We want a cordless robot that cleans the floor of family pools, sold under our brand and built for us under contract. It's for owners of flat-bottomed pools up to about 45 m² who are tired of pushing a vacuum head on a pole. They charge it, switch it on, drop it in and come back later. Plan on 50,000 a year. This is the cheap end of the cordless market, so every piece has to earn its cost.

It should run 90 minutes on a charge, hold 4.5 litres of wet debris and catch sand down to 0.2 mm. It must find its own way back from walls without marking a liner, and cross a drain cover standing 10 mm proud. Most pools are 1 to 2 m deep, but seal it for 3 m, IP68, in chlorinated water. It may only run when it's switched on and under water. Keep it to 7.4 V and 18 W, because we already buy the 8.4 V wall charger. Dry, it may weigh 6.5 kg at most, and it has to fit a carton space of 650 x 420 x 400 mm high, with any loose accessories beside it. People must be able to pull it out from the poolside without getting wet, full of water if need be, and empty it without tools.

The contract maker is a normal appliance shop. It has moulding, die casting, machining, presswork and electronics assembly in house or nearby, and the usual suppliers for rubber, wire, extrusions, fasteners, motors and batteries. We pay for the tooling, so tell me where it goes.

The designer's answer:

**What the water, the wall and the way out ask for**

1. **The worst load comes at the poolside.** The tub floods with an estimated 11.5 L. At the 6.5 kg limit that makes 18 kg, or 177 N on handle or cord. A wall at 0.28 m/s brings ½ × 18 × 0.28² = 0.7 J. At 3 m the water presses with 29 kPa, which is 555 N on the 155 mm floor of a sealed head.

**Moving with the pump's own water**

2. **One motor does everything.** Its pump sucks up dirt and throws the water out behind as a jet. Driven wheels would need only about 1.9 N × 0.28 m/s = 0.5 W, but they add a gearmotor, a second sealed shaft and reversing control. In a cheap product the jet wins.
3. **The mouth sets the flow.** It measures 140 x 16 mm. Less its rounded corners, the water rises at 0.75 L/s / 2,230 mm² = 0.34 m/s, enough to lift sand. Through a 17 x 17 mm nozzle the same flow leaves at 2.6 m/s and pushes with 0.75 kg/s × 2.6 m/s = 1.95 N.
4. **The impeller sits on the motor shaft.** The motor gives 0.045 N m at 2,400 rpm, or 11 W. A 38 mm impeller then has a tip speed of 4.8 m/s. No gearing is needed.

**Turning back at a wall without a sensor**

5. **The head swivels and a paddle holds it.** The nozzle lies 31 mm off the swivel's axis, so the jet turns the head with 31 × 1.95 = 60 N mm. While the robot travels, drag of about ½ × 1,000 × 0.28² × 0.0065 m² × 1.2 = 0.3 N leans the paddle back and its foot catches one of two stops. At a wall the drag ends, floats raise the paddle, the foot clears the stop and the head turns half a turn. Two opposed nozzles with a valve would need an actuator and a wall sensor.
6. **A skewing rear axle spreads the tracks.** It pivots on a pin 80 mm off centre and swings up to 4°. One leg is straight, and the next curves at about 290 / tan 4° = 4.1 m radius. A second pin hole gives 2°.
7. **The swivel runs on two acetal rings.** Sand and chlorine would spoil ball bearings. A plate on an M52 x 2 thread holds the head down with 0.35 mm of end play, and a screw locks it. This joint also carries the tub when someone lifts the handle.

**Keeping the head dry and the motor cool**

8. **Motor, pack and board share one sealed head.** No wire crosses the swivel. A 153 x 2.5 mm O-ring, squeezed 22%, closes the ABS shell on a polycarbonate rim plate. A lip seal closes the 3.175 mm shaft. A magnetic coupling would avoid its wear, but costs more.
9. **A zinc mount carries the heat away.** At 2.4 A the motor takes 17.8 W and loses 17.8 − 11.3 = 6.5 W. The mount's disc lies on the wet rim plate and backs it against the water's pressure. Its 13 mm reamed bore centres both the motor and the seal's housing.
10. **Four 18650 cells give 7.4 V and 4 Ah.** That is 29.6 Wh, or 1.6 h at 18 W. A magnet in the slider works a reed switch through the wall, so the switch needs no opening. Two stainless contacts sense water. Two pins in a keyed recess take the charger. All leads stay in the head, those of pack and motor with loops long enough to plug in while it is open, and no two plugs are alike.

**Holding dirt, and letting go of water**

11. **The tub is the debris chamber.** About 4.6 L lie below the filter's flange. A flat screen there would clog as the tub filled, so the mesh is domed and rises up to 50 mm higher. Its openings are 0.15 mm. A flap over the mouth keeps dirt in. A soft flap at the front drains the tub through the same cloth.
12. **The latches have two jobs.** A springy tongue lets go by hand at an estimated 20 N. Two stiff claws on each latch carry the tub in a lift, about 177 / 4 = 44 N each if they share it evenly.
13. **The lip rides 7 mm above the pool's floor.** Ramps lift it over a drain cover.
14. **Wheels and bumpers stay simple.** The 120 mm wheels turn freely on 10 mm stainless journals. EPDM tyres are keyed by three lugs and snap over six barbs. Ribbed polypropylene bumpers meet the wall, and two ribs behind each pass a hard blow to the base. A 3 m line runs from the handle to a float, for pulling the robot out.

**Where the tooling money goes**

- Base, cover, latches, hubs, head shell, head base, retaining plate, pack cradle, fins, stops, suction flap, wheel pointers, the paddle's float cups and small covers: moulded ABS. At 50,000 a year the tools pay. Main walls are 3.5 mm in the tub and 3 mm in the head, with draft of about 1°. The base needs slides for wheel wells and drain, the shell two for its handle.
- Rim plate, window and paddle: moulded polycarbonate.
- Impeller, glide rings, slider, rollers and cord anchor: moulded acetal, mostly for sliding or springing.
- Filter and strainer frames: glass-filled polypropylene moulded over steel cloth.
- Bumpers and float: moulded polypropylene. Tyres: moulded EPDM. Drain flap and squeegees: moulded TPE. Axle pins: moulded glass-filled PBT.
- Motor mount: die-cast zinc, with its bore reamed.
- Rear axle: turned 316. Stub axles, paddle pin and electrical pins: cold-headed 316.
- Bought: motor, pack, seals, screws, washers, magnet, reed switch, connectors and a hook for the owner's pole.

**Building it from the head outward**

1. Fit pins, O-rings, tags, window, reed switch and board to the shell.
2. Screw motor and pack cradle to the mount. Press the seal into the rim plate, add the mount, pack and impeller, and plug in the leads.
3. Close the shell, add the head base with six screws and test for leaks.
4. Add slider, switch plate, paddle and anchor.
5. Screw fins and stops to the cover. Set the head on its rings, then fit and lock the retaining plate.
6. Fit flaps, strainer, squeegees, rollers, axles and wheels to the base.
7. Lay in the filter, close the cover with the latches, hang on the bumpers, tie on the float and pack the pole hook.

The owner opens two latches, lifts off the cover with the head and takes out the filter. For service the retaining plate comes off first, then the six head screws, which opens the way to the pack. The shaft seal lies deeper, under the motor mount.

**Does it answer the brief?**

- Carton space: met, 587 x 367 x 348 mm with the head in line, over bumpers, latches and switch. The float, 125 mm across and 101 high, fits above the front fins. The pole hook must be chosen to fit too.
- Mass: estimated at 5.6 kg, to be weighed.
- 90 minutes: about 99 by calculation with a new pack at 18 W, but not shown for an aged one. It takes 27 of the 29.6 Wh, so cells of higher capacity have to be chosen.
- 7.4 V: met, 2 × 3.7 V.
- 18 W: 17.8 for the motor and 0.1 for the board at 7.4 V. A full pack gives 8.4 V, so the controller has to trim the motor.
- 8.4 V charger: voltage met, 2 × 4.2 V. We still need its current and plug from you, to suit 0.8 A and the two pins.
- 45 m²: to be tested. The mouth sweeps 0.14 × 0.28 × 5,400 = 212 m² a charge, with overlaps.
- 4.5 L: met, about 4.6 L below the flange and more under the dome.
- 0.2 mm sand: met at the mesh, 0.15 mm, but an estimated 5% of the flow enters by the cover's 0.2 mm seam and bypasses it. Pick-up is to be tested.
- 3 m and IP68: to be tested.
- Chlorinated water: not shown. Chlorine attacks acetal and the shaft seal's NBR, so all acetal parts and the seal need grades proven by ageing, or other materials.
- Turning back at walls, 10 mm drain cover, liner marks and running only under water: to be tested.
- Pulling it out: to be tested. The anchor's hook is 8 mm wide, with a 14 mm bead along its inside, and sees an estimated 20 MPa in a steady lift and 30 in a brisk haul, where acetal yields at about 65. At half those widths it would see 40 and 60, and a snapped hook drops 18 kg. The ABS bar it hangs on is 8 mm thick and spans 17.5 mm between the middles of the handle's two ears. With the whole load at its middle it sees 177 × 17.5 / 4 / 50 = 15 MPa, or 23 in a brisk haul. A 6 mm bar would see 55 then, and ABS yields at about 40. In mid-pool the float can lie √45 / 2 = 3.4 m from the edge, so a bought hook for the owner's pole is packed too.
- Emptying without tools: met.
- Cost: not costed.

These weak spots stay open until they are mended:

- Swivel friction is an estimated 25 N mm, but 50 with a soiled mesh, against the jet's 60. A neglected filter may stop the turning. The nozzle must sit further off the axis, or the rings must rub less.
- The floats lift the paddle by only a small margin, so their cups have to grow.
- Only an estimated 2.3 N rests on the front wheels in water, and less if air stays trapped. Ballast at the front has to be worked out.
- The shaft seal will wear. Water would then threaten the lithium pack, so before release the dry room needs a leak sensor that stops the motor and bars charging. That need is missed so far: the sensor's place and cost have to be worked out.

The model lacks the leak sensor, and it doesn't show the bought pole hook, which is packed loose.

design.py (build123d, millimetres) builds the pieces and their assembly, and ends with product, the parts list, where each made piece names the folder of its shop programs. Its other words: bodies: what moves as one, the first standing still; joins: how the copies of a body hold; joints: a tree, each at 0 in the pose drawn; after: joints that move first; holds_by: the pair that keeps a setting, or hand, or load; stops: copies that meet at the end of a range; rolls: how it runs on the floor; cables: drawn only; order: each copy with the way it comes from, and how far; show: about six seconds of the product at work; slack: loose by nature, but captive; along: threaded on before the wire is fixed; beside: lies by the product; limbs: a latch, tab or flap that bends as part of its piece; yearly: how many are made in a year; spec: the ratings, loads, sizes and flows of such a product; turn: leaves its place by turning; drives: what moves each axis; tools: tool points with their payload. Part 1 of 3:

FILE: design.py
"""Cordless jet-driven pool cleaner: a pump head swivels on a wheeled debris tub. x runs across, y along, the front is -y."""
import functools
import math

from build123d import *
from build123d.topology import SkipClean


WALL, HEAD_WALL = 3.5, 3
DRAFT = 1
RIB_DRAFT = 0.6
SHUT_OFF = 4  # degrees by which the steps of a mould's parting lean
COVE, HEAD_COVE, ROOT = 1.75, 1.25, 0.9  # radii of inside corners: between the body's walls, between the head's, and at the roots of ribs and bosses
SIDES = (1, -1)
CORNERS = [(sx, sy) for sy in (-1, 1) for sx in SIDES]

# Running gear
WHEEL_R = 60
AXLE_Y = 145
TYRE_IN, TYRE_OUT = 131, 171
TYRE_EDGE_R = 56
RIM_R, RIM_TOP = 52, TYRE_OUT - 4.5
BARBS, BARB_R, BARB_Z, BARB_ARC = 6, 53.6, RIM_TOP - 2.4, 26  # barbs on the rim, which lie in pockets of the tyre
DISC_R = 46
TREADS = 26
LUGS = 3
CAP_R = 20
CAP_CATCH_Z, CAP_GATE_Y = 161.3, CAP_R - 0.8
HUB_IN, HUB_OUT = 139, 159  # the hub's bore
HUB_ROOT = 0.6  # radius at the roots of the hub's ribs
JOURNAL_D = 10
HUB_BORE = 10.3
AXLE_D = 16
AXLE_SHOULDER = HUB_IN - 2.2
AXLE_END = HUB_OUT + 0.4
AXLE_TAP, AXLE_TAP_DEEP, AXLE_DRILL_DEEP = 5, 11, 14
PIVOT_X = 80  # the rear axle skews about a pin here
PIN_D, PIN_HOLE, PIVOT_HOLE, PIN_BOSS, PIN_LEG = 5.7, 5.9, 6, 8, 11.7
SKEWS = {4: -80, 2: -52}  # degrees of skew, and the x of the hole that sets it
SKEW = max(SKEWS)
ROLLER_X, ROLLER_Y, ROLLER_Z, ROLLER_R, ROLLER_W = 97, 199, 31, 12, 8

# Plan of cover and base
HALF_W, HALF_L = 171, 240
SIDE_R, END_R, CORNER_R = 430, 400, 42
SEAM_SIDE_Z, SEAM_CORNER_Z, SEAM_END_Z = 76, 80, 95
SEAM_GAP = 0.2  # the cover bears on the filter's flange; the seam is wider than the mouldings' scatter and passes some 5% of the flow
ARCH_Y, ARCH_Z = 147, 61
WELL_R, SEAM_R, FENDER_R = 68, 74.5, 79.5

# Cover
DECK_Z, DECK_R = 163, 488
SHOULDER_X, SHOULDER_Z, SHOULDER_R, SHOULDER_SLOPE = 87, 161, 415, 0.47
FLANK = ((131, 138), (171, 79))
FLANK_R = 600
FENDER_X = 99
COLLAR_R, COLLAR_Z = 70, 163.5
BORE_R, BORE_Z, GLIDE_R = 32.3, 154, 36
PLATE = [(44, -213, 14), (57, -108, 4), (44, -108, 3), (37, -128.5, 3)]
PLATE_T = 2.4
PLATE_SCREWS = [(x, -165) for x in (-21, 21)]
FIN_PITCH = 41
FIN = [(-190, 110), (-187.5, 191, 32), (-145, 202, 5), (-126, 130)]
STOP_SEAT = [(-18.5, -16.5, 2), (18.5, -11, 2), (18.5, 11, 2), (-18.5, 16.5, 2)]
STOP_X = 110
STOP_TOP = 177
STOP_SCREW_X, STOP_FOOT = 103, 141
GATE_Y, GATE_Z, GATE_PAD = -210.5, 111.3, 3  # the pad under the fin plate's nose, which takes its gate
GATE_ROOM = 0.7  # for the vestige of a gate
HOLD_X, HOLD_Y = 58, 32  # ribs that hold the filter down
LATCH_W = 76
POCKET_X, POCKET_Z = 137, 79.4
RIDGE_X, RIDGE_Z, CATCH_Z, TONGUE_W = 149, 87, 82.6, 24

# Base
FLOOR_Z, KNEE_Z, KNEE_IN = 22, 52, 14
WELL_X = 123
TUB_COVE = 1.4  # radius inside the bays' edges, within that of the tub's own bilge
CHIN_Y, CHIN_Z = 214, 77
SOCKET_W, SOCKET_OUT, SOCKET_H = 57, 12, 13
SLOT_AT, SLOT_W = 17, 14
LATCH_BAY_X = 142
HINGE_X, HINGE_Z, HINGE_D, HOOK_Y = 150, 29, 4.4, 20
SPRUE_AT, SPRUE_D = (0, -11.3), 4.4
MOUTH_W, MOUTH_L, MOUTH_Z, LIP_Z = 140, 16, 44, 7
RAMPS, RAMP_L = (18, 52), 42
FLOOR_RIBS = (50, 114)
FLAP_Y, FLAP_Z, FLAP_OPEN = 16, MOUTH_Z + 2, 60
AXLE_TOP, SEAT_H, SEAT_D = WHEEL_R + AXLE_D / 2, 0.8, 14  # the body rests on the rear axle by a seat round the pivot
TUNNEL_Y, TUNNEL_Z = (133, 172), AXLE_TOP + SEAT_H
LEDGE_Z, LEDGE_T, TUB_X = 82, 2.4, WELL_X - 4.5  # the filter lies on an unbroken ledge; under it the wheel wells step in
LEDGE_LINE = [(88, -211.9, 8), (116.7, -182, 8), (116.7, 182, 8), (88, 211.9, 8)]
DRAIN_W, DRAIN_Z, PEG_Z = 104, (49, 64), 70.5
STRAINER, STRAINER_Z = (112.2, 20, 2.6), sum(DRAIN_Z) / 2 + 1
STRAINER_PANES = (-39.6, -13.2, 13.2, 39.6)
PEGS = (-39, -13, 13, 39)
FILTER_W, FILTER_L, FILTER_Z, FILTER_R, FILTER_T, MESH_T = 222, 404, 134, 700, 2.5, 0.3
WIPER_L, WIPER_X, WIPER_Y, WIPER_TURN = 66, 98, 38, 32

# Bumper plates: place along y, half width, top
BUMPER_Z = 76
BUMPER_PLATES = [(245, 50, 121), (253, 50, 120), (261, 49, 117), (269, 45, 112), (277, 40, 106), (285, 32, 99), (292, 21, 90)]
BUFFER_X, BUFFER_Y, BUFFER_TOP, BUFFER_T = 40.5, 239.3, 92, 3  # ribs on the bumper's back, which pass a blow at the wall from its dome to the base

# Head, in its own frame: the nozzle and the handle are at +y
HEAD_TURN = 6
HEAD_Z = 166.5
PUMP_TOP = 186
RIM_Z = (179, 189)
HEAD_R = 81
SPINE_HALF = 19
SPINE = [(-83, 185), (-79.5, 210), (-74.5, 238), (-63, 266), (-48, 288), (-31, 305.5), (-11, 319.5), (14, 331), (41, 337.5), (65, 338.5), (100, 328), (137, 305.5), (162, 284)]
HANDLE_LEG = [(171, 268), (165, 252), (104, 189)]
GRIP = [(48, 325), (100, 320, 50), (153, 278, 13), (92, 212, 8), (66, 212)]
GRIP_FLARE = [(-2, -0.05), (8, 0.7), (15, 2.6), (21, 6)]
HEAD_SCREW_R, HEAD_SCREWS = 69, (-60, 0, 42)
CHARGE_PITCH, CHARGE_Y, CHARGE_Z, CHARGE_D = 9, -12, 312, 2.4
LAMP_Y, LAMP_Z = 3.5, 323.5
CONTACT_X, CONTACT_Y, CONTACT_Z = 21.5, 42, 330.5
CHARGE_GRIP, CONTACT_GRIP = 8.5, 16  # from a pin's collar to its tag
GLAND_D, GLAND_H, COLLAR_D = 4.7, 2, 5.8  # squeezes a pin's 2 x 1.5 O-ring by 23%; the collar covers it
STUD_D, STUD_L, TAG_T, NUT_H = 2, 3.2, 0.3, 1.6  # M2 tail, solder tag and nut
SWITCH_SCREWS = [(17, 330), (135, 304)]  # y, and the height of the seat
SLIDER_Y, SLIDER_Z, SLIDER_TRAVEL = 56, 339, 8
REED_Y, REED_Z = 39, 334.6
MAGNET_AT = (-5.5, SLIDER_Y - 3)  # over one end of the reed switch, which then gets 3 mT when on and 0.5 mT when off
FRICTION_AT, FRICTION_ROOM = (4.6, SLIDER_Y + 1), 1.6
ANCHOR_Y, ANCHOR_Z, ANCHOR_LEAN, ANCHOR_L = 172, 277, 38, 44
BEAD_W, BEAD_T = 14, 3  # the bead along the inside of the anchor's hook
BAR_D, EAR_X, EAR_T = 8, BEAD_W / 2 + 0.25, 3  # the bar on which the anchor hangs, between two ears
NOZZLE_X, NOZZLE_W, NOZZLE_Y = -31, 17, 81
VENT_Y, VENT_W, VENT_H = 61, 12, 5  # notch in the nozzle's wall, through which the air leaves the room round the volute
DRAINS = (-47, -35, 215, 227)
IMPELLER_D, BLADES, EYE_D = 38, 6, 26
GLIDE_T, END_PLAY = 2.95, 0.35
SPIGOT_R, THREAD_D, THREAD_PITCH, THREAD_Z = BORE_R - 2.7, 52, 2, (BORE_Z - GLIDE_T - END_PLAY, 163.5)
THREAD_CORE, RUN_OUT = 49.8, 3.2  # the thread is cut after moulding
LOCK_R, LOCK_NOTCHES, LOCK_Z = 28, 12, THREAD_Z[0] - 7  # the screw that locks the thread
SEAL_D, SEAL_H, SEAL_TOP, PILOT_D = 9.525, 3.175, 195.3, 13  # 3/8 x 1/8 inch shaft seal; its housing and the motor's boss share one bore
SEAL_Z = SEAL_TOP - SEAL_H
ORING_R, ORING_D, GROOVE_Z = 77.75, 2.5, (191.4, 194.6)
LAND_R, SEAT_R = ORING_R - 0.95, ORING_R + 1  # these squeeze the O-ring by 22%
SHAFT_END, SHAFT_FLAT, FLAT_TOP, CLIP_Z = 172, 1.1, 182, 173.3
MOUNT_Z, MOTOR_Z = 197, 200
RIM_SPRUE_AT = (30, -30)
MOUNT_R, MOUNT_FLAT, MOUNT_T, SLEEVE_Z = 73.5, 72.2, 4.5, 238
MOUNT_SCREWS = [(s * x, y) for x, y in ((52, -17), (45, 31)) for s in SIDES]
MOUNT_RIBS = [(-90, 236, 70, 214), (-72, 236, 62, 208), (-28, 208, 46, 202), (-6, 214, 58, 206), (14, 214, 66, 206)]  # angle, height at the sleeve, length, height at the end
CRADLE_X = 29
MOTOR_D, MOTOR_L, MOTOR_SHAFT, MOTOR_SCREW_X = 35.8, 57, 3.175, 12.5  # 555 can
PACK_W, PACK_H, PACK_Y = 37.5, 68, 43  # four 18650 cells
PAD = (30, 34, 3)
BOARD_W, BOARD_L, BOARD_Y, BOARD_Z, BOARD_T = 48, 54, 24, 298, 1.6
BOARD_SCREWS = [(x, y) for x in (-12, 12) for y in (-10, 22)]

# Sockets on the board: place, turn, pins
SOCKETS = {"J1": (0, 20, 0, "VH3"), "J2": (-17.5, 6, 90, "VH2"), "J3": (-16, -21, 0, "XH2"), "J4": (19.5, 12, 90, "PH2"), "J5": (19.5, 1, 90, "ZH2")}  # no two take the same plug
JST = {"VH3": (3, 3.96, 11.8, 8.5, 16.5), "VH2": (2, 3.96, 7.9, 8.5, 16.5), "XH2": (2, 2.5, 7.4, 5.8, 9.8), "PH2": (2, 2, 5.9, 4.5, 8), "ZH2": (2, 1.5, 4.5, 3.5, 5.6)}  # JST pins, pitch, length, width and mated height
PIN_HOLES = {"VH3": 1.7, "VH2": 1.7, "XH2": 1, "PH2": 0.75, "ZH2": 0.73}

# Paddle: u runs outward from the head's axis, v up the blade from the hinge
PADDLE_Y, PADDLE_Z, PADDLE_LEAN, PADDLE_SWING = -8, 177, 30, 65
BARREL = (89.3, 113)
BARREL_D, PADDLE_PIN_D = 13, 5
BLADE = [(93, 4.6), (119, 4.6), (124, 40, 90), (122, 124, 58), (51, 127, 15), (48, 70, 4), (74, 60, 4), (83, 48, 8), (84, 14, 5)]
BLADE_T = 3
HOOK = [(5.8, -BLADE_T / 2), (7, -BLADE_T / 2), (7, 12.4), (4.4, 12.4), (2.8, 10.4), (5.7, 7)]  # v, and the height behind the blade
HOOK_U, HOOK_W = 124, 7
FLOATS = [(62, 115), (59, 95)]
FLOAT_D, FLOAT_H, CUP_T = 20, 7.5, 1

# Ring float
BUOY_AT = (-20, 505)
RING_R, RING_Z, RING_D = 58, 52, 9
SPOOL_R = 21
BALL_R, BALL_Z = 21.5, 79


def slope(degrees):
    return math.tan(math.radians(degrees))


def polar(radius, degrees):
    return radius * math.cos(math.radians(degrees)), radius * math.sin(math.radians(degrees))


def outline(corners, grow=0):
    """A closed wire through corners (u, v) or (u, v, radius), moved outward by grow."""
    spots = [Vector(c[0], c[1]) for c in corners]
    hand = math.copysign(1, sum(a.cross(b).Z for a, b in zip(spots, spots[1:] + spots[:1])))
    bends = []
    for before, spot, after, corner in zip(spots[-1:] + spots, spots, spots[1:] + spots[:1], corners):
        a, b = (spot - before).normalized(), (after - spot).normalized()
        spot += Vector(a.Y + b.Y, -a.X - b.X) * (hand * grow / (1 + a.dot(b)))
        radius = max(corner[2] + grow * math.copysign(1, a.cross(b).Z * hand), 0.3) if corner[2:] else 0
        back = radius * slope(a.get_angle(b) / 2)
        bends.append((spot - a * back, a, spot + b * back))
    edges = []
    for (start, way, end), following in zip(bends, bends[1:] + bends[:1]):
        edges += [Edge.make_tangent_arc(start, way, end)] if start != end else []
        edges.append(Edge.make_line(end, following[0]))
    return Wire(edges)


def rect(width, length, radius=0, at=(0, 0)):
    return [(at[0] + u * width / 2, at[1] + v * length / 2, radius)[:3 if radius else 2] for u, v in ((-1, -1), (1, -1), (1, 1), (-1, 1))]


def both(half):
    """An outline from its right half."""
    return half + [(-c[0], *c[1:]) for c in reversed(half)]


def prism(corners, start, end, draft=0, grow=0, on=Plane.XY):
    """The outline extruded from start to end along the plane's normal; with draft it narrows on the way."""
    first = on.offset(start) * outline(corners, grow)
    if not draft:
        return Solid.extrude(Face(first), on.z_dir * (end - start))
    return Solid.make_loft([first, on.offset(end) * outline(corners, grow - abs(end - start) * slope(draft))], ruled=True)


def post(at, d, start, end, draft=0, on=Plane.XY):
    """A round post of diameter d at start, which narrows by draft toward end."""
    foot, tall = Plane(on.from_local_coords((*at, start)), z_dir=on.z_dir * (end - start)), abs(end - start)
    return Solid.make_cone(d / 2, d / 2 - tall * slope(draft), tall, foot) if draft else Solid.make_cylinder(d / 2, tall, foot)


def spun(corners, grow=0, angle=360):
    """The section (radius, z) revolved about z."""
    return Solid.revolve(Face(Plane.XZ * outline(corners, grow)), angle, Axis.Z)


def root_section(d, tip, floor, radius):
    """Half the section of a boss or rib, d wide at its tip, which widens by draft and runs into a level floor with that radius."""
    r, sunk = d / 2 + abs(tip - floor) * slope(DRAFT), math.copysign(0.02, floor - tip)
    foot = r + radius + 0.1
    return [(d / 2, tip), (r, floor + sunk, radius), (foot, floor + sunk), (foot, floor + 25 * sunk)]


def rooted(at, *sizes):
    """A round boss of that section."""
    side = root_section(*sizes)
    return Pos(*at) * spun([(0, side[0][1]), *side, (0, side[-1][1])])


def brick(x, y, z):
    return Solid.make_box(*(abs(b - a) for a, b in (x, y, z)), Plane((min(x), min(y), min(z))))


def inset(points, by):
    """The points of a clockwise curve, moved inward."""
    ways = [(Vector(*b) - Vector(*a)).normalized() for a, b in zip(points[:1] + points, points[1:] + points[-1:])]
    return [(u + way.Y * by, v - way.X * by) for (u, v), way in zip(points, ways)]


def cut(*tools):
    add(list(tools), mode=Mode.SUBTRACT)


def keep(tool):
    add(tool, mode=Mode.INTERSECT)


def inside_corners(part, where=lambda middle: True, room=False):
    """The sharp hollow edges of a solid whose middle lies where asked; of a room, the edges that will be hollow in the wall round it."""
    sides, found = {}, ShapeList()
    for face in part.faces():
        for edge in face.edges():
            sides.setdefault(edge, []).append((face, edge))
    for (face, edge), *others in sides.values():
        if others and where(middle := edge @ 0.5):
            a, b = face.normal_at(middle), others[0][0].normal_at(middle)
            if a.get_angle(b) > 25 and (a.cross(b).dot(edge % 0.5) > 0) == room:
                found.append(edge)
    return found


def blend(builder, radius, *spots, room=False):
    """Rounds the inside corner nearest to each spot, along its whole smooth run."""
    corners = inside_corners(builder.part, room=room)
    ends = {e: [(e @ k, e % k) for k in (0, 1)] for e in corners}
    run = [corners.sort_by_distance(spot)[0] for spot in spots]
    for edge in run:
        run += [e for e in corners if e not in run and any((p - q).length < 0.01 and abs(u.dot(v)) > 0.98 for p, u in ends[e] for q, v in ends[edge])]
    add(builder.part.fillet(radius, run), mode=Mode.REPLACE, clean=False)


def pair(shape, about=Plane.YZ):
    return [shape, shape.mirror(about)]


def four(shape):
    return [copy for half in pair(shape) for copy in pair(half, Plane.XZ)]


def whole(quarter):
    """A quarter, mirrored across and along."""
    with SkipClean():
        half = quarter + quarter.mirror(Plane.YZ)
        return half + half.mirror(Plane.XZ)


# ---------------------------------------------------------------- cover

def plan(z, grow=0, narrow=0):
    """The outline of the body from above: two long arcs, two short ones and four corners."""
    side, end = Vector(HALF_W - narrow - SIDE_R, 0), Vector(0, HALF_L - narrow / 4 - END_R)
    a, b, way = SIDE_R - CORNER_R, END_R - CORNER_R, end - side
    along = (a * a - b * b + way.length ** 2) / (2 * way.length)
    corner = side + way.normalized() * along + Vector(-way.Y, way.X).normalized() * math.sqrt(a * a - along ** 2)
    p, q = (corner + (corner - c).normalized() * (CORNER_R + grow) for c in (side, end))
    m = corner + (p + q - corner * 2).normalized() * (CORNER_R + grow)
    flip = lambda v, sx, sy: Vector(v.X * sx, v.Y * sy, z)
    arcs = [(flip(p, s, -1), (s * (side.X + SIDE_R + grow), 0, z), flip(p, s, 1)) for s in SIDES]
    arcs += [(flip(q, -1, s), (0, s * (end.Y + END_R + grow), z), flip(q, 1, s)) for s in SIDES]
    arcs += [[flip(v, sx, sy) for v in (p, m, q)] for sx, sy in CORNERS]
    return Wire([Edge.make_three_point_arc(*arc) for arc in arcs])


def arch(radius, inner_z, outer_z, flare):
    """Side view of a wheel arch that flares out to a level at each foot."""
    hub, feet = Vector(ARCH_Y, ARCH_Z), []
    for way, z, r in ((-1, inner_z, flare), (1, outer_z, flare / 3)):
        rise = z + r - ARCH_Z
        centre = hub + Vector(way * math.sqrt((radius + r) ** 2 - rise ** 2), rise)
        feet.append((Vector(centre.X, z), hub + (centre - hub).normalized() * radius))
    (a, b), (d, c) = feet
    ends = [d, (290, outer_z), (290, -30), (-5, -30), (-5, inner_z), a]
    return Wire([Edge.make_tangent_arc(a, (1, 0), b), Edge.make_three_point_arc(b, hub + Vector(0, radius), c), Edge.make_tangent_arc(d, (-1, 0), c),
                 *(Edge.make_line(p, q) for p, q in zip(ends, ends[1:]))])


@functools.cache
def below_seam(lift=0):
    """All that lies under the wavy seam between cover and base."""
    with BuildPart() as under:
        extrude(Face(Plane.YZ * arch(SEAM_R + lift, SEAM_SIDE_Z + lift, SEAM_CORNER_Z + lift, 30 - lift)), 220, dir=(1, 0, 0))
        add(prism([(-9, 60), (120, 60), (120, 70), (62, SEAM_END_Z + 1.5, 14), (-9, SEAM_END_Z)], -290, -200, grow=lift, on=Plane.XZ))
        keep(brick((0, 220), (0, 285), (-30, 200)))
        mirror(about=Plane.YZ)
        mirror(about=Plane.XZ)
    return under.part


def inside_rim():
    """Within this line the seam leaves the cover its whole wall."""
    corner = [(123, 183), (111, 210), (107, 215), (102, 219)]
    return prism(both(flipped(corner[::-1]) + corner), 82, 150, -RIB_DRAFT, -0.2)


def deck(sink=0):
    """The drum on which the deck lies."""
    return post((0, DECK_Z - DECK_R), 2 * (DECK_R - sink), -200, 200, on=Plane.YZ)


def deck_z(y, sink=0):
    return DECK_Z - DECK_R + math.sqrt((DECK_R - sink) ** 2 - y * y)


STOP_PLANE = Plane((STOP_X, 0, SHOULDER_Z - (STOP_X - SHOULDER_X) * SHOULDER_SLOPE), x_dir=(1, 0, -SHOULDER_SLOPE), z_dir=(SHOULDER_SLOPE, 0, 1))


@functools.cache
def cover_form(sink=0):
    """A quarter of the cover as a solid, sink under its outer face."""
    with BuildPart() as form:
        add(brick((0, 180), (0, 250), (55, 170)))
        keep(deck(sink))
        root = SHOULDER_R + SHOULDER_X * SHOULDER_SLOPE - sink * math.hypot(1, SHOULDER_SLOPE)
        keep(Solid.make_cone(root, root - 200 * SHOULDER_SLOPE, 200, Plane((0, 0, SHOULDER_Z - SHOULDER_R), x_dir=(0, 0, -1), z_dir=(1, 0, 0))))
        (x0, z0), (x1, z1) = FLANK
        lean = (x1 - x0) / (z0 - z1)
        foot = FLANK_R + (z0 - 40) * lean - sink * math.hypot(1, lean)
        keep(Solid.make_cone(foot, foot - 140 * lean, 140, Plane((x0 - FLANK_R, 0, 40), x_dir=(-1, 0, 0))))
        if not sink:
            fillet(form.edges(Select.NEW).sort_by(SortBy.LENGTH)[-1], 7)
        with BuildPart(mode=Mode.PRIVATE) as fender:
            extrude(Face(Plane.YZ.offset(FENDER_X + sink) * arch(FENDER_R - sink, SEAM_SIDE_Z + 5 - sink, SEAM_CORNER_Z - 10 - sink, 27 + sink)), 80, dir=(1, 0, 0))
            fillet([e for e in fender.faces().sort_by(Axis.X)[0].edges() if e.bounding_box().min.Z > 50], 18 - sink)
            keep(brick((0, 178), (0, 249), (56, 170)))
        add(fender.part)
        fillet([e for e in form.edges(Select.NEW) if e.geom_type == GeomType.BSPLINE and e.center().Z > 75], 6)
        keep(Solid.make_loft([plan(58, 0.5 - sink), plan(170, -0.8 - sink)], ruled=True))
        if not sink:
            fillet([e for e in form.edges(Select.NEW) if e.center().Z > 70 and e.length > 0.1 and min(e.center().X, e.center().Y) > 0.1], 2.2)
        add(spun([(0, 150), (COLLAR_R + 1.5 - sink, 150), (COLLAR_R - sink, COLLAR_Z - sink), (0, COLLAR_Z - sink)], angle=90))
        plate_seat = prism(flipped(both(PLATE)), 100, 170, -RIB_DRAFT, sink) - deck(PLATE_T + sink)
        vent = prism(both([(9.5, 232, 2), (15, 222.5, 2)]), 99 - sink, 120, -6, sink * 0.9)
        pocket = prism(rect(60, LATCH_W + 1.2, 3, (POCKET_X + 30, 0)), POCKET_Z - sink, 150, -DRAFT, sink)
        cut(plate_seat, vent, stop_seat(0.3 + sink, sink, 20))
        cut(pocket if sink else pocket.fillet(COVE, pocket.edges().group_by(Axis.Z)[0]))
        if sink == WALL:
            fillet([e for e in form.edges(Select.NEW) if e.center().Y > LATCH_W / 2 and e.center().Z > POCKET_Z], COVE)
        cut(post((0, -GATE_Y), GATE_PAD + 1 + 2 * sink, GATE_Z - GATE_ROOM - sink, GATE_Z + 6, -3))  # pocket for the fin plate's gate
    return form.part


def flipped(corners):
    return [(c[0], -c[1], *c[2:]) for c in corners]


def stop_seat(grow, sink, top):
    """The shallow bed of a stop in the cover's shoulder; its walls are upright."""
    bed = Face(STOP_PLANE.offset(-2.4 - sink) * outline(STOP_SEAT, grow)).moved(Pos(-(-2.4 - sink) * STOP_PLANE.z_dir.X, 0, (-2.4 - sink) * STOP_PLANE.z_dir.X * SHOULDER_SLOPE))
    return Solid.extrude(bed, (0, 0, top))


def make_cover():
    bed = stop_seat(0, 0, 0.1).bounding_box()
    with BuildPart() as cover:
        add(cover_form())
        cut(cover_form(WALL))
        cut(below_seam(SEAM_GAP) - inside_rim())
        # journal of the swivel, ridges for the latch's claws and tongue, and pillars under the screws of fin plate and stop
        x, y = PLATE_SCREWS[1][0], -PLATE_SCREWS[1][1]
        add([spun([(BORE_R - 1, BORE_Z), (BORE_R + 2.6, BORE_Z), (BORE_R + 2.8, COLLAR_Z - 1), (BORE_R - 1, COLLAR_Z - 1)], angle=90),
             prism(rect(3, 10, 0, (RIDGE_X, HOOK_Y)), RIDGE_Z, POCKET_Z - 1, -DRAFT), prism(rect(3, TONGUE_W, 0, (RIDGE_X, 0)), CATCH_Z, POCKET_Z - 1, -DRAFT),
             post((STOP_SCREW_X, 0), 13, STOP_FOOT - 2.5, 160, -2) - stop_seat(0, 1, 30),
             post((x, y), 13, plate_foot() - 2.5, 150, -2) & deck(PLATE_T + 1)])
        # ribs that bear on the filter's flange over the ledge
        add([prism(rect(*size, 0, at), LEDGE_Z + FILTER_T, 160, -RIB_DRAFT) & cover_form(WALL / 2) for size, at in (((1.8, 12), (HOLD_X, CHIN_Y - 2)), ((22, 1.6), (TUB_X + 5.5, HOLD_Y)))])
        fillet([e for e in cover.edges(Select.NEW) if e.length > 8], ROOT)
        cut(brick((RIDGE_X + 11, 180), (-1, LATCH_W / 2 + 0.55), (70, 85)), post((0, 0), 2 * BORE_R, 150, 170, -RIB_DRAFT), post((x, y), 8, plate_foot(), 150, -2), post((x, y), 3.4, 100, 150),
            post((29, 71), 2, 150, 170),  # air hole
            prism(rect(15, 5, 1, (0, 228.5)), 90, 105),  # slot for the tongue of the base
            prism(rect(2 * GATE_ROOM, 3.6, 0.5, (bed.min.X, 0)), bed.max.Z, 165, -DRAFT),  # notch for the stop's gate
            post((STOP_SCREW_X, 0), 8, STOP_FOOT, 160, -2), post((STOP_SCREW_X, 0), 3.4, 130, 150), brick((0, 200), (-20, 0), (60, 170)))
        for at, near, far in (((0, 0), BORE_R, GLIDE_R), ((x, y), 6, 8), ((STOP_SCREW_X, 0), 6, 8), ((RIDGE_X, HOOK_Y), 0, 6)):  # roots of journal, pillars and ridge
            fillet(inside_corners(cover.part, lambda p: near < math.dist((p.X, p.Y), at) < far), COVE)
    return whole(cover.part)


def plate_foot():
    return round(deck_z(PLATE_SCREWS[0][1]) - 11, 1)


def make_fin_plate():
    with BuildPart() as plate:
        blade = prism(FIN, -3, 3, on=Plane.YZ) & prism([(-1.8, 110), (1.8, 110), (0.9, 203), (-0.9, 203)], 100, 200, on=Plane.XZ)
        flare = Solid.revolve(Face(Plane.XZ * outline(both([(3.2, DECK_R - 0.3), (1.9, DECK_R + 0.7), (1.3, DECK_R + 2.6)]))), 30, Axis.X).moved(Pos(0, 0, DECK_Z - DECK_R))
        blade += flare & prism(FIN, -4, 4, grow=0.8, on=Plane.YZ)  # blends the root
        add([blade.moved(Pos(k * FIN_PITCH, 0)) for k in (-1, 0, 1)])
        add(prism(both(PLATE), 100, 170) & deck())
        add(prism(both([(FIN_PITCH - 3, -206, 9), (FIN_PITCH, -186), (FIN_PITCH, -140)]), 100, 170) & deck().moved(Pos(0, -6, -1.65)))  # pad that rises toward the nose
        cut(deck(PLATE_T - 0.15))
        for at in PLATE_SCREWS:  # screw bosses
            add(post(at, 6.4, plate_foot(), 150, -DRAFT) & deck(1))
            cut(post(at, 2.3, plate_foot(), plate_foot() + 8.2))
        add(post((0, GATE_Y), GATE_PAD, GATE_Z, GATE_Z + 2.8, -3))
    return plate.part


STOP_TAB = [(98, 154), (126.7, 142), (135, 162, 6), (137, STOP_TOP + 0.5, 8), (119, STOP_TOP, 4), (117, 156.5, 5)]


def make_stop():
    with BuildPart() as stop:
        add(stop_seat(0, -0.1, 2.6))
        add(prism(STOP_TAB, -3, 3, on=Plane.XZ) & prism(rect(80, 3.9, 0, (STOP_X, 0)), 140, 180, RIB_DRAFT))
        add(post((STOP_SCREW_X, 0), 6.2, STOP_FOOT, 160, -DRAFT) - stop_seat(0, -1, 30))  # screw boss
        cut(post((STOP_SCREW_X, 0), 2.3, STOP_FOOT, STOP_FOOT + 10.5))
    return stop.part


def socket_slots(face_x, top):
    """The slots in which a bumper hangs, in a block that stands out from x = face_x, and the core between them."""
    return [prism(rect(5.6, SLOT_W, 0.6, (face_x + 5.8, y)), z, top - SOCKET_H - 1, -RIB_DRAFT) for y, z in ((-SLOT_AT, top + 1), (0, top - 2.8), (SLOT_AT, top + 1))]


LATCH_FACE = HALF_W - 0.5
LATCH = [(LATCH_FACE - KNEE_IN + 1, FLOOR_Z + 1), (LATCH_FACE, KNEE_Z, 5), (LATCH_FACE, 78, 6), (149, 101, 1.2)]
LATCH_SOCKET_Z = 75


def socket_recess():
    """The shallow step between the slots of the latch's socket."""
    return prism(rect(5.4, 2 * SLOT_AT, 0, (LATCH_FACE + 6.8, 0)), LATCH_SOCKET_Z - 1, LATCH_SOCKET_Z + 1)


def make_latch():
    face, half = LATCH_FACE, LATCH_W / 2
    with BuildPart() as latch:
        add(prism(LATCH + [(146.6, 99, 1.2), (face - 3, 76.8, 3), (face - 3, KNEE_Z + 0.6, 3), (face - KNEE_IN - 2.3, FLOOR_Z + 1)], -half, half, on=Plane.XZ))
        ear = prism([(154.5, 93), (150.5, 102, 2.5), (143, 101.7, 3), (141, 93.3)], -half, -half + 4, on=Plane.XZ) & prism(rect(2.6, 40, 0, (half - 1.4, 97)), 156, 140, DRAFT, on=Plane.YZ)
        hook = prism([(HINGE_X - 4, HINGE_Z - 5, 2), (157, HINGE_Z - 5.9), (160.4, HINGE_Z + 3.6), (HINGE_X - 4, HINGE_Z + 3.4)], -30, 0, on=Plane.XZ) & prism(rect(4.2, 40, 0, (HOOK_Y, HINGE_Z)), 166, 145, RIB_DRAFT, on=Plane.YZ)
        rib = prism([(156.5, FLOOR_Z + 1.2), (159.6, FLOOR_Z + 1.4), (163.2, 36), (161.5, 36)], -30, 0, on=Plane.XZ) & prism(rect(3, 40, 0, (HOOK_Y, HINGE_Z)), 156, 165, DRAFT, on=Plane.YZ)
        add([*pair(ear, Plane.XZ), *pair(hook, Plane.XZ), *pair(rib, Plane.XZ), post((148.6, 99.2), 4.4, 2 - half, half - 2, on=Plane.XZ)])  # and the bead on the top edge
        # The hinge bar lies behind the lip of each hook's lower jaw; the upper jaw springs to let it in, and the shut claws keep it there
        r = HINGE_D / 2 + 0.15
        jaws = [(6.9, r - 1.5), (6.9, r), (-3, r), (-5, 2.9), (-5, -2.8), (-2.7, -1.45), (-1.9, -1.45), (-1.9, -r), (r, -r, r - 0.1), (r, r - 1.5)]
        cut(Pos(HINGE_X, 0, HINGE_Z) * prism(jaws, -half, half, on=Plane.XZ))
        x, z = RIDGE_X - 1.6, CATCH_Z + 0.05  # the tongue snaps 1 deep behind its ridge and lets go at about 20 N
        add(prism([(164.5, z), (x, z), (x - 0.6, z - 1), (x - 1.2, z - 1), (x - 3.4, z + 0.4), (x - 3.4, z + 1.2), (163, z + 1.5)], -half, half, on=Plane.XZ)
            & prism(rect(TONGUE_W, 20, 0, (0, z)), 165, 140, DRAFT, on=Plane.YZ))
        z = RIDGE_Z + 0.05
        # two stiff claws lie over the ridge and carry the tub when the robot is lifted by its handle
        claw = prism([(159.5, z), (x - 0.6, z), (x - 1.2, z + 0.8), (x + 0.6, 99)], -30, 0, on=Plane.XZ) & prism(rect(2.4, 40, 0, (HOOK_Y, z)), 160, 145, RIB_DRAFT, on=Plane.YZ)
        add(pair(claw, Plane.XZ))
        middle = (0, LATCH_SOCKET_Z - SOCKET_H / 2)
        add([prism(rect(SOCKET_W + 9, SOCKET_H + 9, 4, (0, middle[1] - 2)), face - 0.5, face + 1, 10, on=Plane.YZ),
             prism(rect(SOCKET_W, SOCKET_H, 2, middle), face, face + 1 + SOCKET_OUT, DRAFT, on=Plane.YZ) & prism(rect(2 * SOCKET_OUT + 1.8, SOCKET_W + 0.2, 4, (face, 0)), 50, 80)])
        cut(*socket_slots(face + 1, LATCH_SOCKET_Z), socket_recess(), prism(rect(SOCKET_W - 4, SOCKET_H - 4, 1, middle), face - 5, face + 0.8, 8, 0.8, Plane.YZ))
    return latch.part


def bumper_dome(sink=0):
    """The ribbed bumper's inner dome; y is measured as on the rear of the base."""
    less = [sink * (1 + k * k / 12) for k in range(4)]
    dome = Solid.make_loft([Plane.XZ.offset(-y) * bumper_hoop(half - 6 - by, top - 7 - by) for (y, half, top), by in zip(BUMPER_PLATES[::2], less)])
    first, last = BUMPER_PLATES[0][0], BUMPER_PLATES[-1][0]
    return dome & prism(rect(200, last - first - sink, 0, (0, (first + last) / 2)), 70, 125, RIB_DRAFT) if sink else dome


def bumper_hoop(half, top):
    low = BUMPER_Z - 3
    curve = Edge.make_spline([Vector(half * math.cos(k * math.pi / 8), low + (top - low) * math.sin(k * math.pi / 8)) for k in range(9)], [Vector(0, 1), Vector(0, -1)])
    return Wire([curve, Edge.make_line(curve @ 1, curve @ 0)])


def make_bumper():
    with BuildPart() as bumper:
        add(bumper_dome())
        for y, half, top in BUMPER_PLATES:
            lean = (top - 70) * slope(RIB_DRAFT)
            add(Solid.extrude(Face(Plane.XZ.offset(3 - y) * bumper_hoop(half, top)), (0, 6, 0))
                & prism([(y - 1.7, 70), (y + 1.7, 70), (y + 1.7 - lean, top + 1), (y - 1.7 + lean, top + 1)], -60, 60, on=Plane.YZ))
        spine = prism([(245, 80), *((y, top - 3.5) for y, _, top in BUMPER_PLATES), (292, 80)], -2, 2, on=Plane.YZ)
        add(spine & prism([(-1.5, 78), (1.5, 78), (0.9, 126), (-0.9, 126)], -300, -240, on=Plane.XZ))
        (y0, wide, _), (y1, narrow, _) = BUMPER_PLATES[2], BUMPER_PLATES[-1]
        web = prism([(y0, 78), *((y, BUMPER_Z + 0.7 * (top - BUMPER_Z) - 2.5) for y, _, top in BUMPER_PLATES[2:]), (y1, 78)], 0, 60, on=Plane.YZ)
        add(web & prism([(0.7 * wide - 1.2, y0), (0.7 * wide + 1.2, y0), (0.7 * narrow + 1.2, y1), (0.7 * narrow - 1.2, y1)], 77, 110, RIB_DRAFT))  # side web
        keep(brick((0, 60), (235, 300), (BUMPER_Z, 130)))
        cut(bumper_dome(2.4))
        cut(prism(rect(SOCKET_W + 1, 20, 0, (0, 243)), SEAM_END_Z, 70, -DRAFT))  # room for the socket
        low = SEAM_END_Z - SOCKET_H - 0.2  # a prong snaps through the socket, and a guide beside it takes up the play
        add([prism([(243.4, 101), (243.4, low), (241.7, low - 0.2), (244.2, low - 4.5), (245.6, low - 4.5), (245.9, 101)], -30, 30, on=Plane.YZ) & prism(rect(8.6, 20, 0, (SLOT_AT - 2.5, 245)), 101, 70, RIB_DRAFT),
             prism(rect(2.8, 5.6, 0.7, (SLOT_AT + 5.45, HALF_L + 5.8)), 106.8, low + 3, RIB_DRAFT)])
        back = BUMPER_PLATES[0][0]
        add(prism(rect(BUFFER_T, back - BUFFER_Y, 0.7, (BUFFER_X, (back + BUFFER_Y) / 2)), BUMPER_Z, BUFFER_TOP, RIB_DRAFT))  # buffer rib
        mirror(about=Plane.YZ)
    return bumper.part


# ---------------------------------------------------------------- base

def wheel_well(grow=0):
    lean = Plane((WELL_X, AXLE_Y, WHEEL_R), x_dir=(0, 1, 0), z_dir=(1, 0, -slope(DRAFT)))
    r, y, z = WELL_R, ARCH_Y - AXLE_Y, ARCH_Z - WHEEL_R
    with BuildPart() as well:
        add(prism([(y - r - 8, -70), (y + r + 8, -70), (y + r - 4.3, z + r, r - 1), (y - r + 4.3, z + r, r - 1)], -grow, 70, -2, grow - 0.9, lean))
        fillet([e for e in well.faces().sort_by(Axis.X)[0].edges() if e.center().Z > 0], 7 + grow)
    return well.part


def well_step(grow=0):
    """Behind the wheel the well steps in, and so forms the filter's ledge"""
    under = prism([(100, 60), (130, 60), (130, 192), (100, 172)], 0, LEDGE_Z - WALL + grow, DRAFT, grow)
    return wheel_well(grow).moved(Pos(TUB_X - WELL_X, 0.3)) & under


def chin(grow=0):
    """The hollow under each end, between the corner feet."""
    front = Solid.make_loft([Plane.XZ.offset(-y) * outline(both([(foot + 5, 5), (foot, 38, 25), (top, CHIN_Z + rise, 8)]), grow) for y, foot, top, rise in ((150, 70, 56, -1.5), (260, 104, 60, 0.4))], ruled=True)
    return front & prism([(155, 10), (CHIN_Y - 0.5, 44, 6), (CHIN_Y + 0.4, 95), (259, 95), (259, 10)], -110, 110, grow=grow, on=Plane.YZ)


@functools.cache
def tub_form(sink=0):
    """A quarter of the base as a solid, sink under its outer face; it runs on above the seam."""
    with BuildPart() as form:
        loft([Face(plan(FLOOR_Z - 6, -0.6 - sink * 1.1, KNEE_IN * 1.2)), Face(plan(KNEE_Z, -0.6 - sink)), Face(plan(150, 0.6 - sink))], ruled=True)
        fillet([e for e in form.edges() if abs(e.center().Z - KNEE_Z) < 0.1], 24 - sink)
        keep(prism(both([(165, FLOOR_Z, 200), (260, FLOOR_Z + 14), (260, 190)]), -200, 200, grow=-sink, on=Plane.YZ))
        fillet([e for e in form.edges(Select.NEW) if e.geom_type != GeomType.LINE], 5 - sink)
        keep(brick((0, 200), (0, 260), (0, 160)))
        top = ROLLER_Z + ROLLER_R + 1.5
        roller_bay = prism([(ROLLER_Y - 15, 10), (ROLLER_Y + 15, 10), (ROLLER_Y + 13, top, 11), (ROLLER_Y - 13, top, 11)], 80, 110, grow=sink, on=Plane.YZ)
        latch_bay = prism(rect(60, LATCH_W + 1.4, 2, (LATCH_BAY_X + 30, 0)), 160, 10, -RIB_DRAFT, sink - 0.9)
        cut(wheel_well(sink), well_step(sink), chin(sink), latch_bay, roller_bay & prism(rect(ROLLER_W + 0.6, 50, 0, (ROLLER_X, ROLLER_Y)), 50, 5, -RIB_DRAFT, sink))
        if sink == WALL:  # inside corners round the wheel's well, the latch's bay and the chin
            blend(form, TUB_COVE, (TUB_X - WALL, AXLE_Y, FLOOR_Z + WALL), (HALF_W - WALL, LATCH_W / 2 + WALL, SEAM_SIDE_Z), room=True)
            blend(form, ROOT, (SOCKET_W / 2, HALF_L - WALL, CHIN_Z + WALL), room=True)
        elif not sink:  # under the chin, behind the wheel, and in the roller's bay
            fillet(inside_corners(form.part, lambda p: p.Z < LEDGE_Z - WALL - 1 and abs(p.X - ROLLER_X) > ROLLER_W), COVE)
            fillet(inside_corners(form.part, lambda p: abs(p.X - ROLLER_X) < ROLLER_W), ROOT)
            blend(form, TUB_COVE, (TUB_X, AXLE_Y, LEDGE_Z - WALL))
    return form.part


def tunnel(grow=0):
    """The channel across the floor in which the rear axle swings."""
    room = prism(rect(2 * (TUB_X - WALL - 0.5) - grow / 2, TUNNEL_Y[1] - TUNNEL_Y[0], 0, (0, sum(TUNNEL_Y) / 2)), TUNNEL_Z + grow, FLOOR_Z + 1 if grow else 10, -RIB_DRAFT, grow)
    *_, upright, roof = room.edges().group_by(Axis.Z)
    return room.fillet(COVE + grow, roof.filter_by(Axis.X) if grow else roof + upright)


def skew_hole(degrees):
    """Where a pin stops the rear axle at that skew."""
    return SKEWS[degrees], AXLE_Y + (PIVOT_X - SKEWS[degrees]) * slope(degrees) + (AXLE_D + PIN_D) / 2 / math.cos(math.radians(degrees)) + 0.05


def pin_places():
    """The pivot's place, then those that set the skew; x points to the pin's spring leg."""
    return [Pos(*at, TUNNEL_Z + PIN_BOSS) * Rot(0, 0, turn) for at, turn in (((PIVOT_X, AXLE_Y), 90), *((skew_hole(degrees), 180) for degrees in SKEWS))]


def axle_slot(side):
    """The slot in which that end of the rear axle swings."""
    stroke = (PIVOT_X - side * (WELL_X + 5)) * slope(SKEW)
    return rect(AXLE_D + 0.8 + abs(stroke), AXLE_D + 0.8, AXLE_D / 2, (AXLE_Y + stroke / 2, WHEEL_R + 0.2))


def wiper_places():
    return [Pos(sx * WIPER_X, sy * WIPER_Y, FLOOR_Z) * Rot(0, 0, sx * sy * WIPER_TURN) for sx, sy in CORNERS]


def hinge_bay(grow=0):
    """The room over a hinge bar of the latch; it widens upward, and so does the pad on the wall behind it."""
    return prism(rect(14, 12, 0, (LATCH_BAY_X + 4.4, HOOK_Y)), HINGE_Z + grow, 90, -SHUT_OFF, grow)


def base_quarter():
    inner = FLOOR_Z + WALL - 0.5
    with BuildPart() as quarter:
        add(tub_form())
        keep(below_seam())
        cut(tub_form(WALL))
        wiper = wiper_places()[2]
        inside = [prism(both(LEDGE_LINE), LEDGE_Z, FLOOR_Z, -RIB_DRAFT, LEDGE_T / 2) - prism(both(LEDGE_LINE), LEDGE_Z, FLOOR_Z, RIB_DRAFT, -LEDGE_T / 2),  # ledge of the filter
                  prism([(ROLLER_Y - 2.9, FLOOR_Z), (ROLLER_Y + 2.9, FLOOR_Z), (ROLLER_Y + 2.7, ROLLER_Z + 3.5, 2.5), (ROLLER_Y - 2.7, ROLLER_Z + 3.5, 2.5)], ROLLER_X + 6, 120, on=Plane.YZ)]
        add([*(solid for rib in inside for solid in (rib & tub_form(WALL / 2)).solids()),
             prism(both([(SOCKET_W / 2, HALF_L - 2.5), (SOCKET_W / 2, HALF_L + SOCKET_OUT, 2.5)]), SEAM_END_Z, SEAM_END_Z - SOCKET_H, DRAFT), prism(rect(14, 2.6, 0.8, (0, 228.5)), CHIN_Z + 2, 98, RIB_DRAFT),  # bumper socket, and the tongue that locates the cover
             # suction mouth, its lip with the ramps that lift it over a drain cover, holder for the squeegee
             prism(rect(MOUTH_W + 5, MOUTH_L + 5, 6), MOUTH_Z, inner, -DRAFT), prism(rect(MOUTH_W + 6.8, MOUTH_L + 6.8, 7), FLOOR_Z + 0.5, LIP_Z, DRAFT),
             *(prism([(MOUTH_L / 2 + 2, LIP_Z + 0.3), (RAMP_L, FLOOR_Z + 0.5), (MOUTH_L / 2 + 2, FLOOR_Z + 0.5)], 0, MOUTH_W, on=Plane.YZ) & prism(rect(2.4, 100, 0, (x, 0)), FLOOR_Z + 1, 0, DRAFT) for x in RAMPS),
             wiper * prism(rect(WIPER_L + 4.4, 8.4, 2), 0.5, -6, DRAFT),
             # hinge bar of the latch between two lugs
             prism(rect(3, 30, 0, (LATCH_BAY_X - 0.8, HOOK_Y)), HINGE_Z, SEAM_SIDE_Z, RIB_DRAFT) & hinge_bay(), post((HINGE_X, HINGE_Z), HINGE_D, -HOOK_Y - 3, -HOOK_Y + 3, on=Plane.XZ),
             *(prism([(LATCH_BAY_X - 1.5, HINGE_Z - 2.8), (HINGE_X + 2.8, HINGE_Z - 2.8, 2.5), (HINGE_X + 2.8, HINGE_Z + 2.8, 2.5), (LATCH_BAY_X - 1.5, HINGE_Z + 5)], -HOOK_Y + s * 2.3, -HOOK_Y + s * 5, on=Plane.XZ) for s in SIDES)])
        fillet(inside_corners(quarter.part, lambda p: p.Z < FLOOR_Z + 0.1 and p.X < WIPER_X + WIPER_L / 2), ROOT)  # all roots on the underside
        blend(quarter, COVE, (30, MOUTH_L / 2 + 3, FLOOR_Z + WALL))
        blend(quarter, ROOT, (WELL_X - WALL, AXLE_Y, LEDGE_Z), (ROLLER_X - 20, CHIN_Y, WHEEL_R))  # behind the ledge, beside the wheel and over the chin
        add(Pos(LEDGE_LINE[1][0], 0) * prism(both(root_section(WALL, FLOOR_Z + WALL + 2, FLOOR_Z + WALL, ROOT)), 1, WELL_R - ARCH_Y, on=Plane.XZ))  # foot of the ledge between the wheels
        add([Pos(0, y) * prism(both(root_section(1.8, FLOOR_Z + 12, FLOOR_Z + WALL, ROOT)), -1, TUB_X - 2, on=Plane.YZ) for y in FLOOR_RIBS])
        cut(*(slot.rotate(Axis.Z, 90) for slot in socket_slots(HALF_L, SEAM_END_Z)), prism(rect(SOCKET_W - 3, 6, 1, (0, HALF_L - 3.4)), SEAM_END_Z + 2, SEAM_END_Z - SOCKET_H + 1.5, DRAFT),
            prism(rect(MOUTH_W, MOUTH_L, 3.5), MOUTH_Z + 1, LIP_Z - 1, -DRAFT), wiper * prism(rect(WIPER_L, 4, 0.5), 0, -7, -RIB_DRAFT),
            post((ROLLER_Y, ROLLER_Z), 2.95, ROLLER_X - 6.5, 125, on=Plane.YZ))
        keep(brick((0, 200), (0, 260), (0, 160)))
    return quarter.part


def drain_openings():
    """The drain window, and the holes for its flap's pegs."""
    span = CHIN_Y + 2, CHIN_Y - WALL - 0.6
    return [prism(rect(DRAIN_W, DRAIN_Z[1] - DRAIN_Z[0], 3, (0, sum(DRAIN_Z) / 2)), *span, DRAFT, on=Plane.XZ), *(post((x, PEG_Z), 3.2, *span, on=Plane.XZ) for x in PEGS)]

def make_base():
    inner, keeper = FLOOR_Z + WALL - 0.5, (MOUTH_W / 2 + 8, FLAP_Y + 5.6)
    pins, slots = pin_places(), {s: axle_slot(s) for s in SIDES}
    web = prism([(TUB_X - 1.5, 7), (AXLE_SHOULDER - 2, 7), (AXLE_SHOULDER - 2, 9.5), (TUB_X - 1.5, 23)], -2, 2) & prism(rect(60, 2.4, 0, (15, 0)), TUB_X - 2, AXLE_SHOULDER, DRAFT, on=Plane.YZ)
    right = [post((-AXLE_Y, WHEEL_R), 17, TUB_X - 1.5, AXLE_SHOULDER, DRAFT, Plane.YZ),  # ribbed boss for a front stub axle
             *(web.rotate(Axis.X, angle).moved(Pos(0, -AXLE_Y, WHEEL_R)) for angle in range(45, 360, 90)),
             # seat of the suction flap with the boss of its keeper screw, and a guide of the strainer
             prism(rect(2.6, 12, 0, (keeper[0], FLAP_Y)), FLAP_Z + 2.3, inner, -RIB_DRAFT), post(keeper, 6, FLAP_Z + 2.3, inner, -RIB_DRAFT),
             prism([(56.5, -CHIN_Y + 2), (58.3, -CHIN_Y + 2), (58.3, -CHIN_Y + 8.7), (53, -CHIN_Y + 8.7), (53, -CHIN_Y + 6.9), (56.5, -CHIN_Y + 6.9)], DRAIN_Z[1] + 2, 38, -RIB_DRAFT) - chin(WALL / 2).mirror(Plane.XZ),
             prism(rect(2, 6, 0, (46, -CHIN_Y + 5)), STRAINER_Z - STRAINER[1] / 2, 38, -RIB_DRAFT) - chin(WALL / 2).mirror(Plane.XZ)]
    with SkipClean(), BuildPart() as base:
        add(whole(base_quarter()), clean=False)
        add([*(copy for solid in right for copy in pair(solid)), tunnel(WALL - 0.3), post(SPRUE_AT, SPRUE_D + 0.4, FLOOR_Z + 0.5, LIP_Z, DRAFT), prism(rect(12, 2.4, 0, (0, FLAP_Y + 4)), FLAP_Z - 9, inner, -DRAFT),
             # collars of the rear axle's slots and bosses of its pins
             *(prism(slot, s * (TUB_X - 1), s * (WELL_X + 5), DRAFT, 2.8, Plane.YZ) for s, slot in slots.items()), *(place * post((0, 0), PIN_HOLE + 4.6, 2 - PIN_BOSS, 0, DRAFT) for place in pins)], clean=False)
        add([tunnel() - post((PIVOT_X, AXLE_Y), SEAT_D, AXLE_TOP, TUNNEL_Z + 1, -30), *(prism(slot, s * (TUB_X - 6), s * (WELL_X + 6), -RIB_DRAFT, on=Plane.YZ) for s, slot in slots.items()),
             *(place * hole for place in pins for hole in (post((0, 0), PIN_HOLE, -2 - PIN_BOSS, 1), prism(rect(2.6, 3.2, 0, (PIN_LEG - 1.2, 0)), -1 - PIN_BOSS, 1))),
             post((-AXLE_Y, WHEEL_R), JOURNAL_D - 0.1, -150, 150, on=Plane.YZ), *pair(post(keeper, 2.3, FLAP_Z + 3, FLAP_Z - 8)),
             prism([(FLAP_Y - 2.3, 55), (FLAP_Y - 2.2, FLAP_Z - 2.2, 2.1), (FLAP_Y + 2.2, FLAP_Z - 2.2, 2.1), (FLAP_Y + 2.3, 55)], -90, 90, on=Plane.YZ),
             *drain_openings()], mode=Mode.SUBTRACT, clean=False)
        blend(base, ROOT, (0, TUNNEL_Y[0] - WALL, FLOOR_Z + WALL), *((s * TUB_X, AXLE_Y, WHEEL_R - AXLE_D) for s in SIDES))  # round the axle's channel and its collars
        roots = inside_corners(base.part, lambda p: abs(p.X) > TUB_X - 1 and math.dist((p.Y, p.Z), (-AXLE_Y, WHEEL_R)) < 25)  # of the stub axles' bosses and their ribs
        add(base.part.fillet(ROOT, roots), mode=Mode.REPLACE, clean=False)
    return base.part


def make_suction_flap():
    with BuildPart() as flap:
        with BuildSketch(Plane.XY.offset(MOUTH_Z)):
            with Locations((0, (FLAP_Y - MOUTH_L / 2 - 4) / 2)):
                RectangleRounded(MOUTH_W + 8, FLAP_Y + MOUTH_L / 2 + 4, 3)
        extrude(amount=2)
        add(post((FLAP_Y, FLAP_Z), 4, -MOUTH_W / 2 - 11, MOUTH_W / 2 + 11, on=Plane.YZ))
        add([post((FLAP_Y, FLAP_Z), 6, s * (MOUTH_W / 2 + 4.6), s * (MOUTH_W / 2 + 6.2), on=Plane.YZ) for s in SIDES])
        add(prism(rect(10, 9.8, 0, (0, FLAP_Y + 4.9)), FLAP_Z - 1, FLAP_Z + 1))  # tail that limits the opening
        add([prism(rect(1.4, MOUTH_L + 6, 0, (x, 3)), MOUTH_Z + 1, MOUTH_Z + 4, DRAFT) for x in (-60, -20, 20, 60)])
    return flap.part


def make_drain_flap():
    with BuildPart() as flap:
        add(prism(both([(68, 45.5, 3), (55, 74.5, 3)]), CHIN_Y - 0.1, CHIN_Y + 1.7, on=Plane.XZ))
        peg = spun([(0, 0.5), (1.6, 0.5), (1.6, -WALL - 0.1), (2.2, -WALL - 0.2), (1.2, -5.8), (0, -5.8)])
        add([Plane.XZ.offset(CHIN_Y - 0.1) * peg.moved(Pos(x, PEG_Z)) for x in PEGS])
    return flap.part


def strainer_sheet():
    return prism(rect(STRAINER[0] - 3, STRAINER[1] - 3, 1), 0, MESH_T)


def make_strainer():
    # Frames the same cloth as the filter, so that the tub drains and keeps its silt
    width, length, thick = STRAINER
    with BuildPart() as strainer:
        add(prism(rect(width, length, 1), 0, thick))
        cut(strainer_sheet(), *(prism(rect(24, 13, 2, (x, 0)), 0, thick) for x in STRAINER_PANES))
    return strainer.part


def make_strainer_mesh():
    with BuildPart() as mesh:
        add(strainer_sheet())
        cut(*(prism(rect(1.2, 11, 0, (x + 3 * k, 0)), 0, MESH_T) for x in STRAINER_PANES for k in range(-3, 4)))
    return mesh.part


def make_squeegee():  # two barbs hold it in its notch
    with BuildPart() as blade:
        with BuildSketch(Plane.YZ):
            Polygon(*both([(0.7, 2 - FLOOR_Z), (1.1, -8), (2.05, -6.5), (2.05, -4.8), (2.35, -4.6), (2.05, -2.8), (2.35, -2.6), (2, 0)]), align=None)
        extrude(amount=WIPER_L / 2 - 0.2, both=True)
    return blade.part


FLANGE_Z = LEDGE_Z - FILTER_Z  # the filter's origin is its crown


def filter_drum(sink=0):
    return Solid.make_cylinder(FILTER_R - sink, 300, Plane((-150, 0, -FILTER_R), x_dir=(0, 0, -1), z_dir=(1, 0, 0)))


def filter_dome(sink=0):
    with BuildPart() as dome:
        add(prism(rect(FILTER_W, FILTER_L, 36), FLANGE_Z - bool(sink), 6, 24, -sink * 1.1 + bool(sink) * slope(24)))
        keep(filter_drum(sink))
        fillet(dome.edges(Select.NEW), FILTER_T + HEAD_COVE - sink)
    return dome.part


FILTER_PANES = [(x, y) for x in (-39.5, 39.5) for y in (-129, -43, 43, 129)]
PANE_W, PANE_L = 71, 79
MESH_W, MESH_L = 158, 346


def mesh_sheet():
    return (filter_drum(FILTER_T - MESH_T) - filter_drum(FILTER_T)) & prism(rect(MESH_W, MESH_L, 4), -44, 6)


def make_filter_frame():
    # The flange lies on the ledge all round, and a skirt inside the ledge centres it and covers the joint
    skirt = -LEDGE_T / 2 - 0.3
    with BuildPart() as frame:
        add(prism(both(LEDGE_LINE), FLANGE_Z, FLANGE_Z + FILTER_T, grow=LEDGE_T / 2 + 1))
        add(prism(both(LEDGE_LINE), FLANGE_Z, FLANGE_Z - 6, 3, skirt) - prism(both(LEDGE_LINE), FLANGE_Z, FLANGE_Z - 6, -DRAFT, skirt - 2))
        add(filter_dome())
        fillet(inside_corners(frame.part, lambda p: p.Z > FLANGE_Z + 1), HEAD_COVE)
        fillet(inside_corners(frame.part, lambda p: Face(outline(both(LEDGE_LINE), skirt - 1)).is_inside((p.X, p.Y, 0))), ROOT)
        add(pair(post((73, 0), 4.2, -1, DECK_Z - WALL - 0.1 - FILTER_Z, RIB_DRAFT)))  # the cover backs the crown on these
        cut(filter_dome(FILTER_T), mesh_sheet(), *(prism(rect(PANE_W, PANE_L, 5, at), -34, 6) for at in FILTER_PANES))
    return frame.part


def make_mesh():
    with BuildPart() as mesh:
        add(mesh_sheet())
        cut(*(prism(rect(2.4, PANE_L - 6, 0, (x + 5.5 * k, y)), -44, 6) for x, y in FILTER_PANES for k in range(-5, 6)))
    return mesh.part


# ---------------------------------------------------------------- wheels: z is the axle, measured from the middle of the robot

LUG = [(DISC_R - 9, -3.5, 1.5), (DISC_R + 3, -12), (DISC_R + 3, 12), (DISC_R - 9, 3.5, 1.5)]
HUB_FACE, CAP_FACE = TYRE_OUT - 1.5, TYRE_OUT - 0.8


def at_lugs(shape):
    return [shape.rotate(Axis.Z, 360 / LUGS * k) for k in range(LUGS)]


def lug(grow=0):
    return at_lugs(prism(LUG, RIM_TOP, TYRE_OUT - (grow == 0) * 0.3 + grow * 20, -DRAFT, grow))


def barbs(play=0):
    """The tyre is stretched over these, and can't slide off their square backs."""
    barb = spun([(RIM_R - 2, BARB_Z - play), (BARB_R + play, BARB_Z - play), (BARB_R + play, BARB_Z + 1), (RIM_R + play, RIM_TOP), (RIM_R - 2, RIM_TOP)], angle=BARB_ARC + 4 * play)
    return [barb.rotate(Axis.Z, 360 / BARBS * k - BARB_ARC / 2 - 2 * play) for k in range(BARBS)]


def chevron():
    """The two ridges that run from the pointer to the rim."""
    ridge = prism([(-5.5, HUB_FACE - 0.5), (5.5, HUB_FACE - 0.5), (1, CAP_FACE + 0.8), (-1, CAP_FACE + 0.8)], 0, DISC_R + 10, on=Plane.YZ)
    return pair(Pos(-5.5, 2.2) * Rot(0, 0, 33) * ridge, Plane.XZ)


def make_tyre():
    middle = (TYRE_IN + TYRE_OUT) / 2
    with BuildPart() as tyre:
        with BuildSketch(Plane.XZ):
            with BuildLine():
                ThreePointArc((TYRE_EDGE_R, TYRE_IN), (WHEEL_R, middle), (TYRE_EDGE_R, TYRE_OUT))
                Polyline((TYRE_EDGE_R, TYRE_OUT), (DISC_R, TYRE_OUT), (DISC_R, RIM_TOP), (RIM_R - 0.8, RIM_TOP), (RIM_R - 0.45, TYRE_IN), (TYRE_EDGE_R, TYRE_IN))
            shape = make_face()
            fillet(shape.vertices().group_by(Axis.X)[-1], 1.8)
        revolve(axis=Axis.Z)
        add(lug())
        cut(*barbs(0.1))
        cut(*at_lugs(prism([(DISC_R - 6.5, -2.5, 1.5), (DISC_R + 2, -8.5, 1.5), (DISC_R + 2, 8.5, 1.5), (DISC_R - 6.5, 2.5, 1.5)], TYRE_OUT + 0.2, TYRE_OUT - 1.6, 30)))  # dimples
        # tread: a deep groove from each side, joined by a shallow one over the crown
        deep = [prism([(WHEEL_R - 2.4, middle + s * 5.5), (63, middle + s * 5.5), (63, middle + s * 22), (TYRE_EDGE_R - 1.6, middle + s * 22), (WHEEL_R - 2.8, middle + s * 11)], -1.9, 1.9, on=Plane.XZ) for s in SIDES]
        shallow = prism([(WHEEL_R - 1, middle - 6), (63, middle - 6), (63, middle + 6), (WHEEL_R - 1, middle + 6), (WHEEL_R - 0.8, middle)], -0.8, 0.8, on=Plane.XZ)
        cut(*(groove.rotate(Axis.Z, 360 / TREADS * (k + 0.5)) for groove in (*deep, shallow) for k in range(TREADS)))
    return tyre.part


def hub_section():
    face, back = HUB_FACE, TYRE_IN + 2
    return [(HUB_BORE / 2 + 0.15, HUB_IN), (8.4, HUB_IN), (8.6, HUB_OUT - 3, 1.5), (CAP_R + 2.2, HUB_OUT - 3, 2), (CAP_R + 2.5, face - 3, 1.5), (DISC_R - 3.5, face - 3, 1.5), (DISC_R - 3, TYRE_OUT - 7.5, 1.5), (RIM_R - 3.3, TYRE_OUT - 7.5, 1.5),
            (RIM_R - 2.85, back), (RIM_R - 0.2, back), (RIM_R + 0.3, BARB_Z + 0.5), (RIM_R - 0.5, RIM_TOP), (DISC_R - 0.1, RIM_TOP), (DISC_R - 0.2, face + 1.2, 0.6), (DISC_R - 1.8, face + 1.2), (DISC_R - 4, face),
            (CAP_R + 3.6, face), (CAP_R + 2, CAP_FACE), (CAP_R, CAP_FACE), (CAP_R - 0.1, HUB_OUT, 0.8), (HUB_BORE / 2, HUB_OUT)]


def cap_windows():
    """The holes in the hub's floor through which the catches of the cap are moulded."""
    window = spun([(CAP_R - 1.85, HUB_OUT - 6), (CAP_R + 0.25, HUB_OUT - 6), (CAP_R + 0.1, CAP_CATCH_Z), (CAP_R - 1.7, CAP_CATCH_Z)], angle=20)
    return at_lugs(window.rotate(Axis.Z, -10))
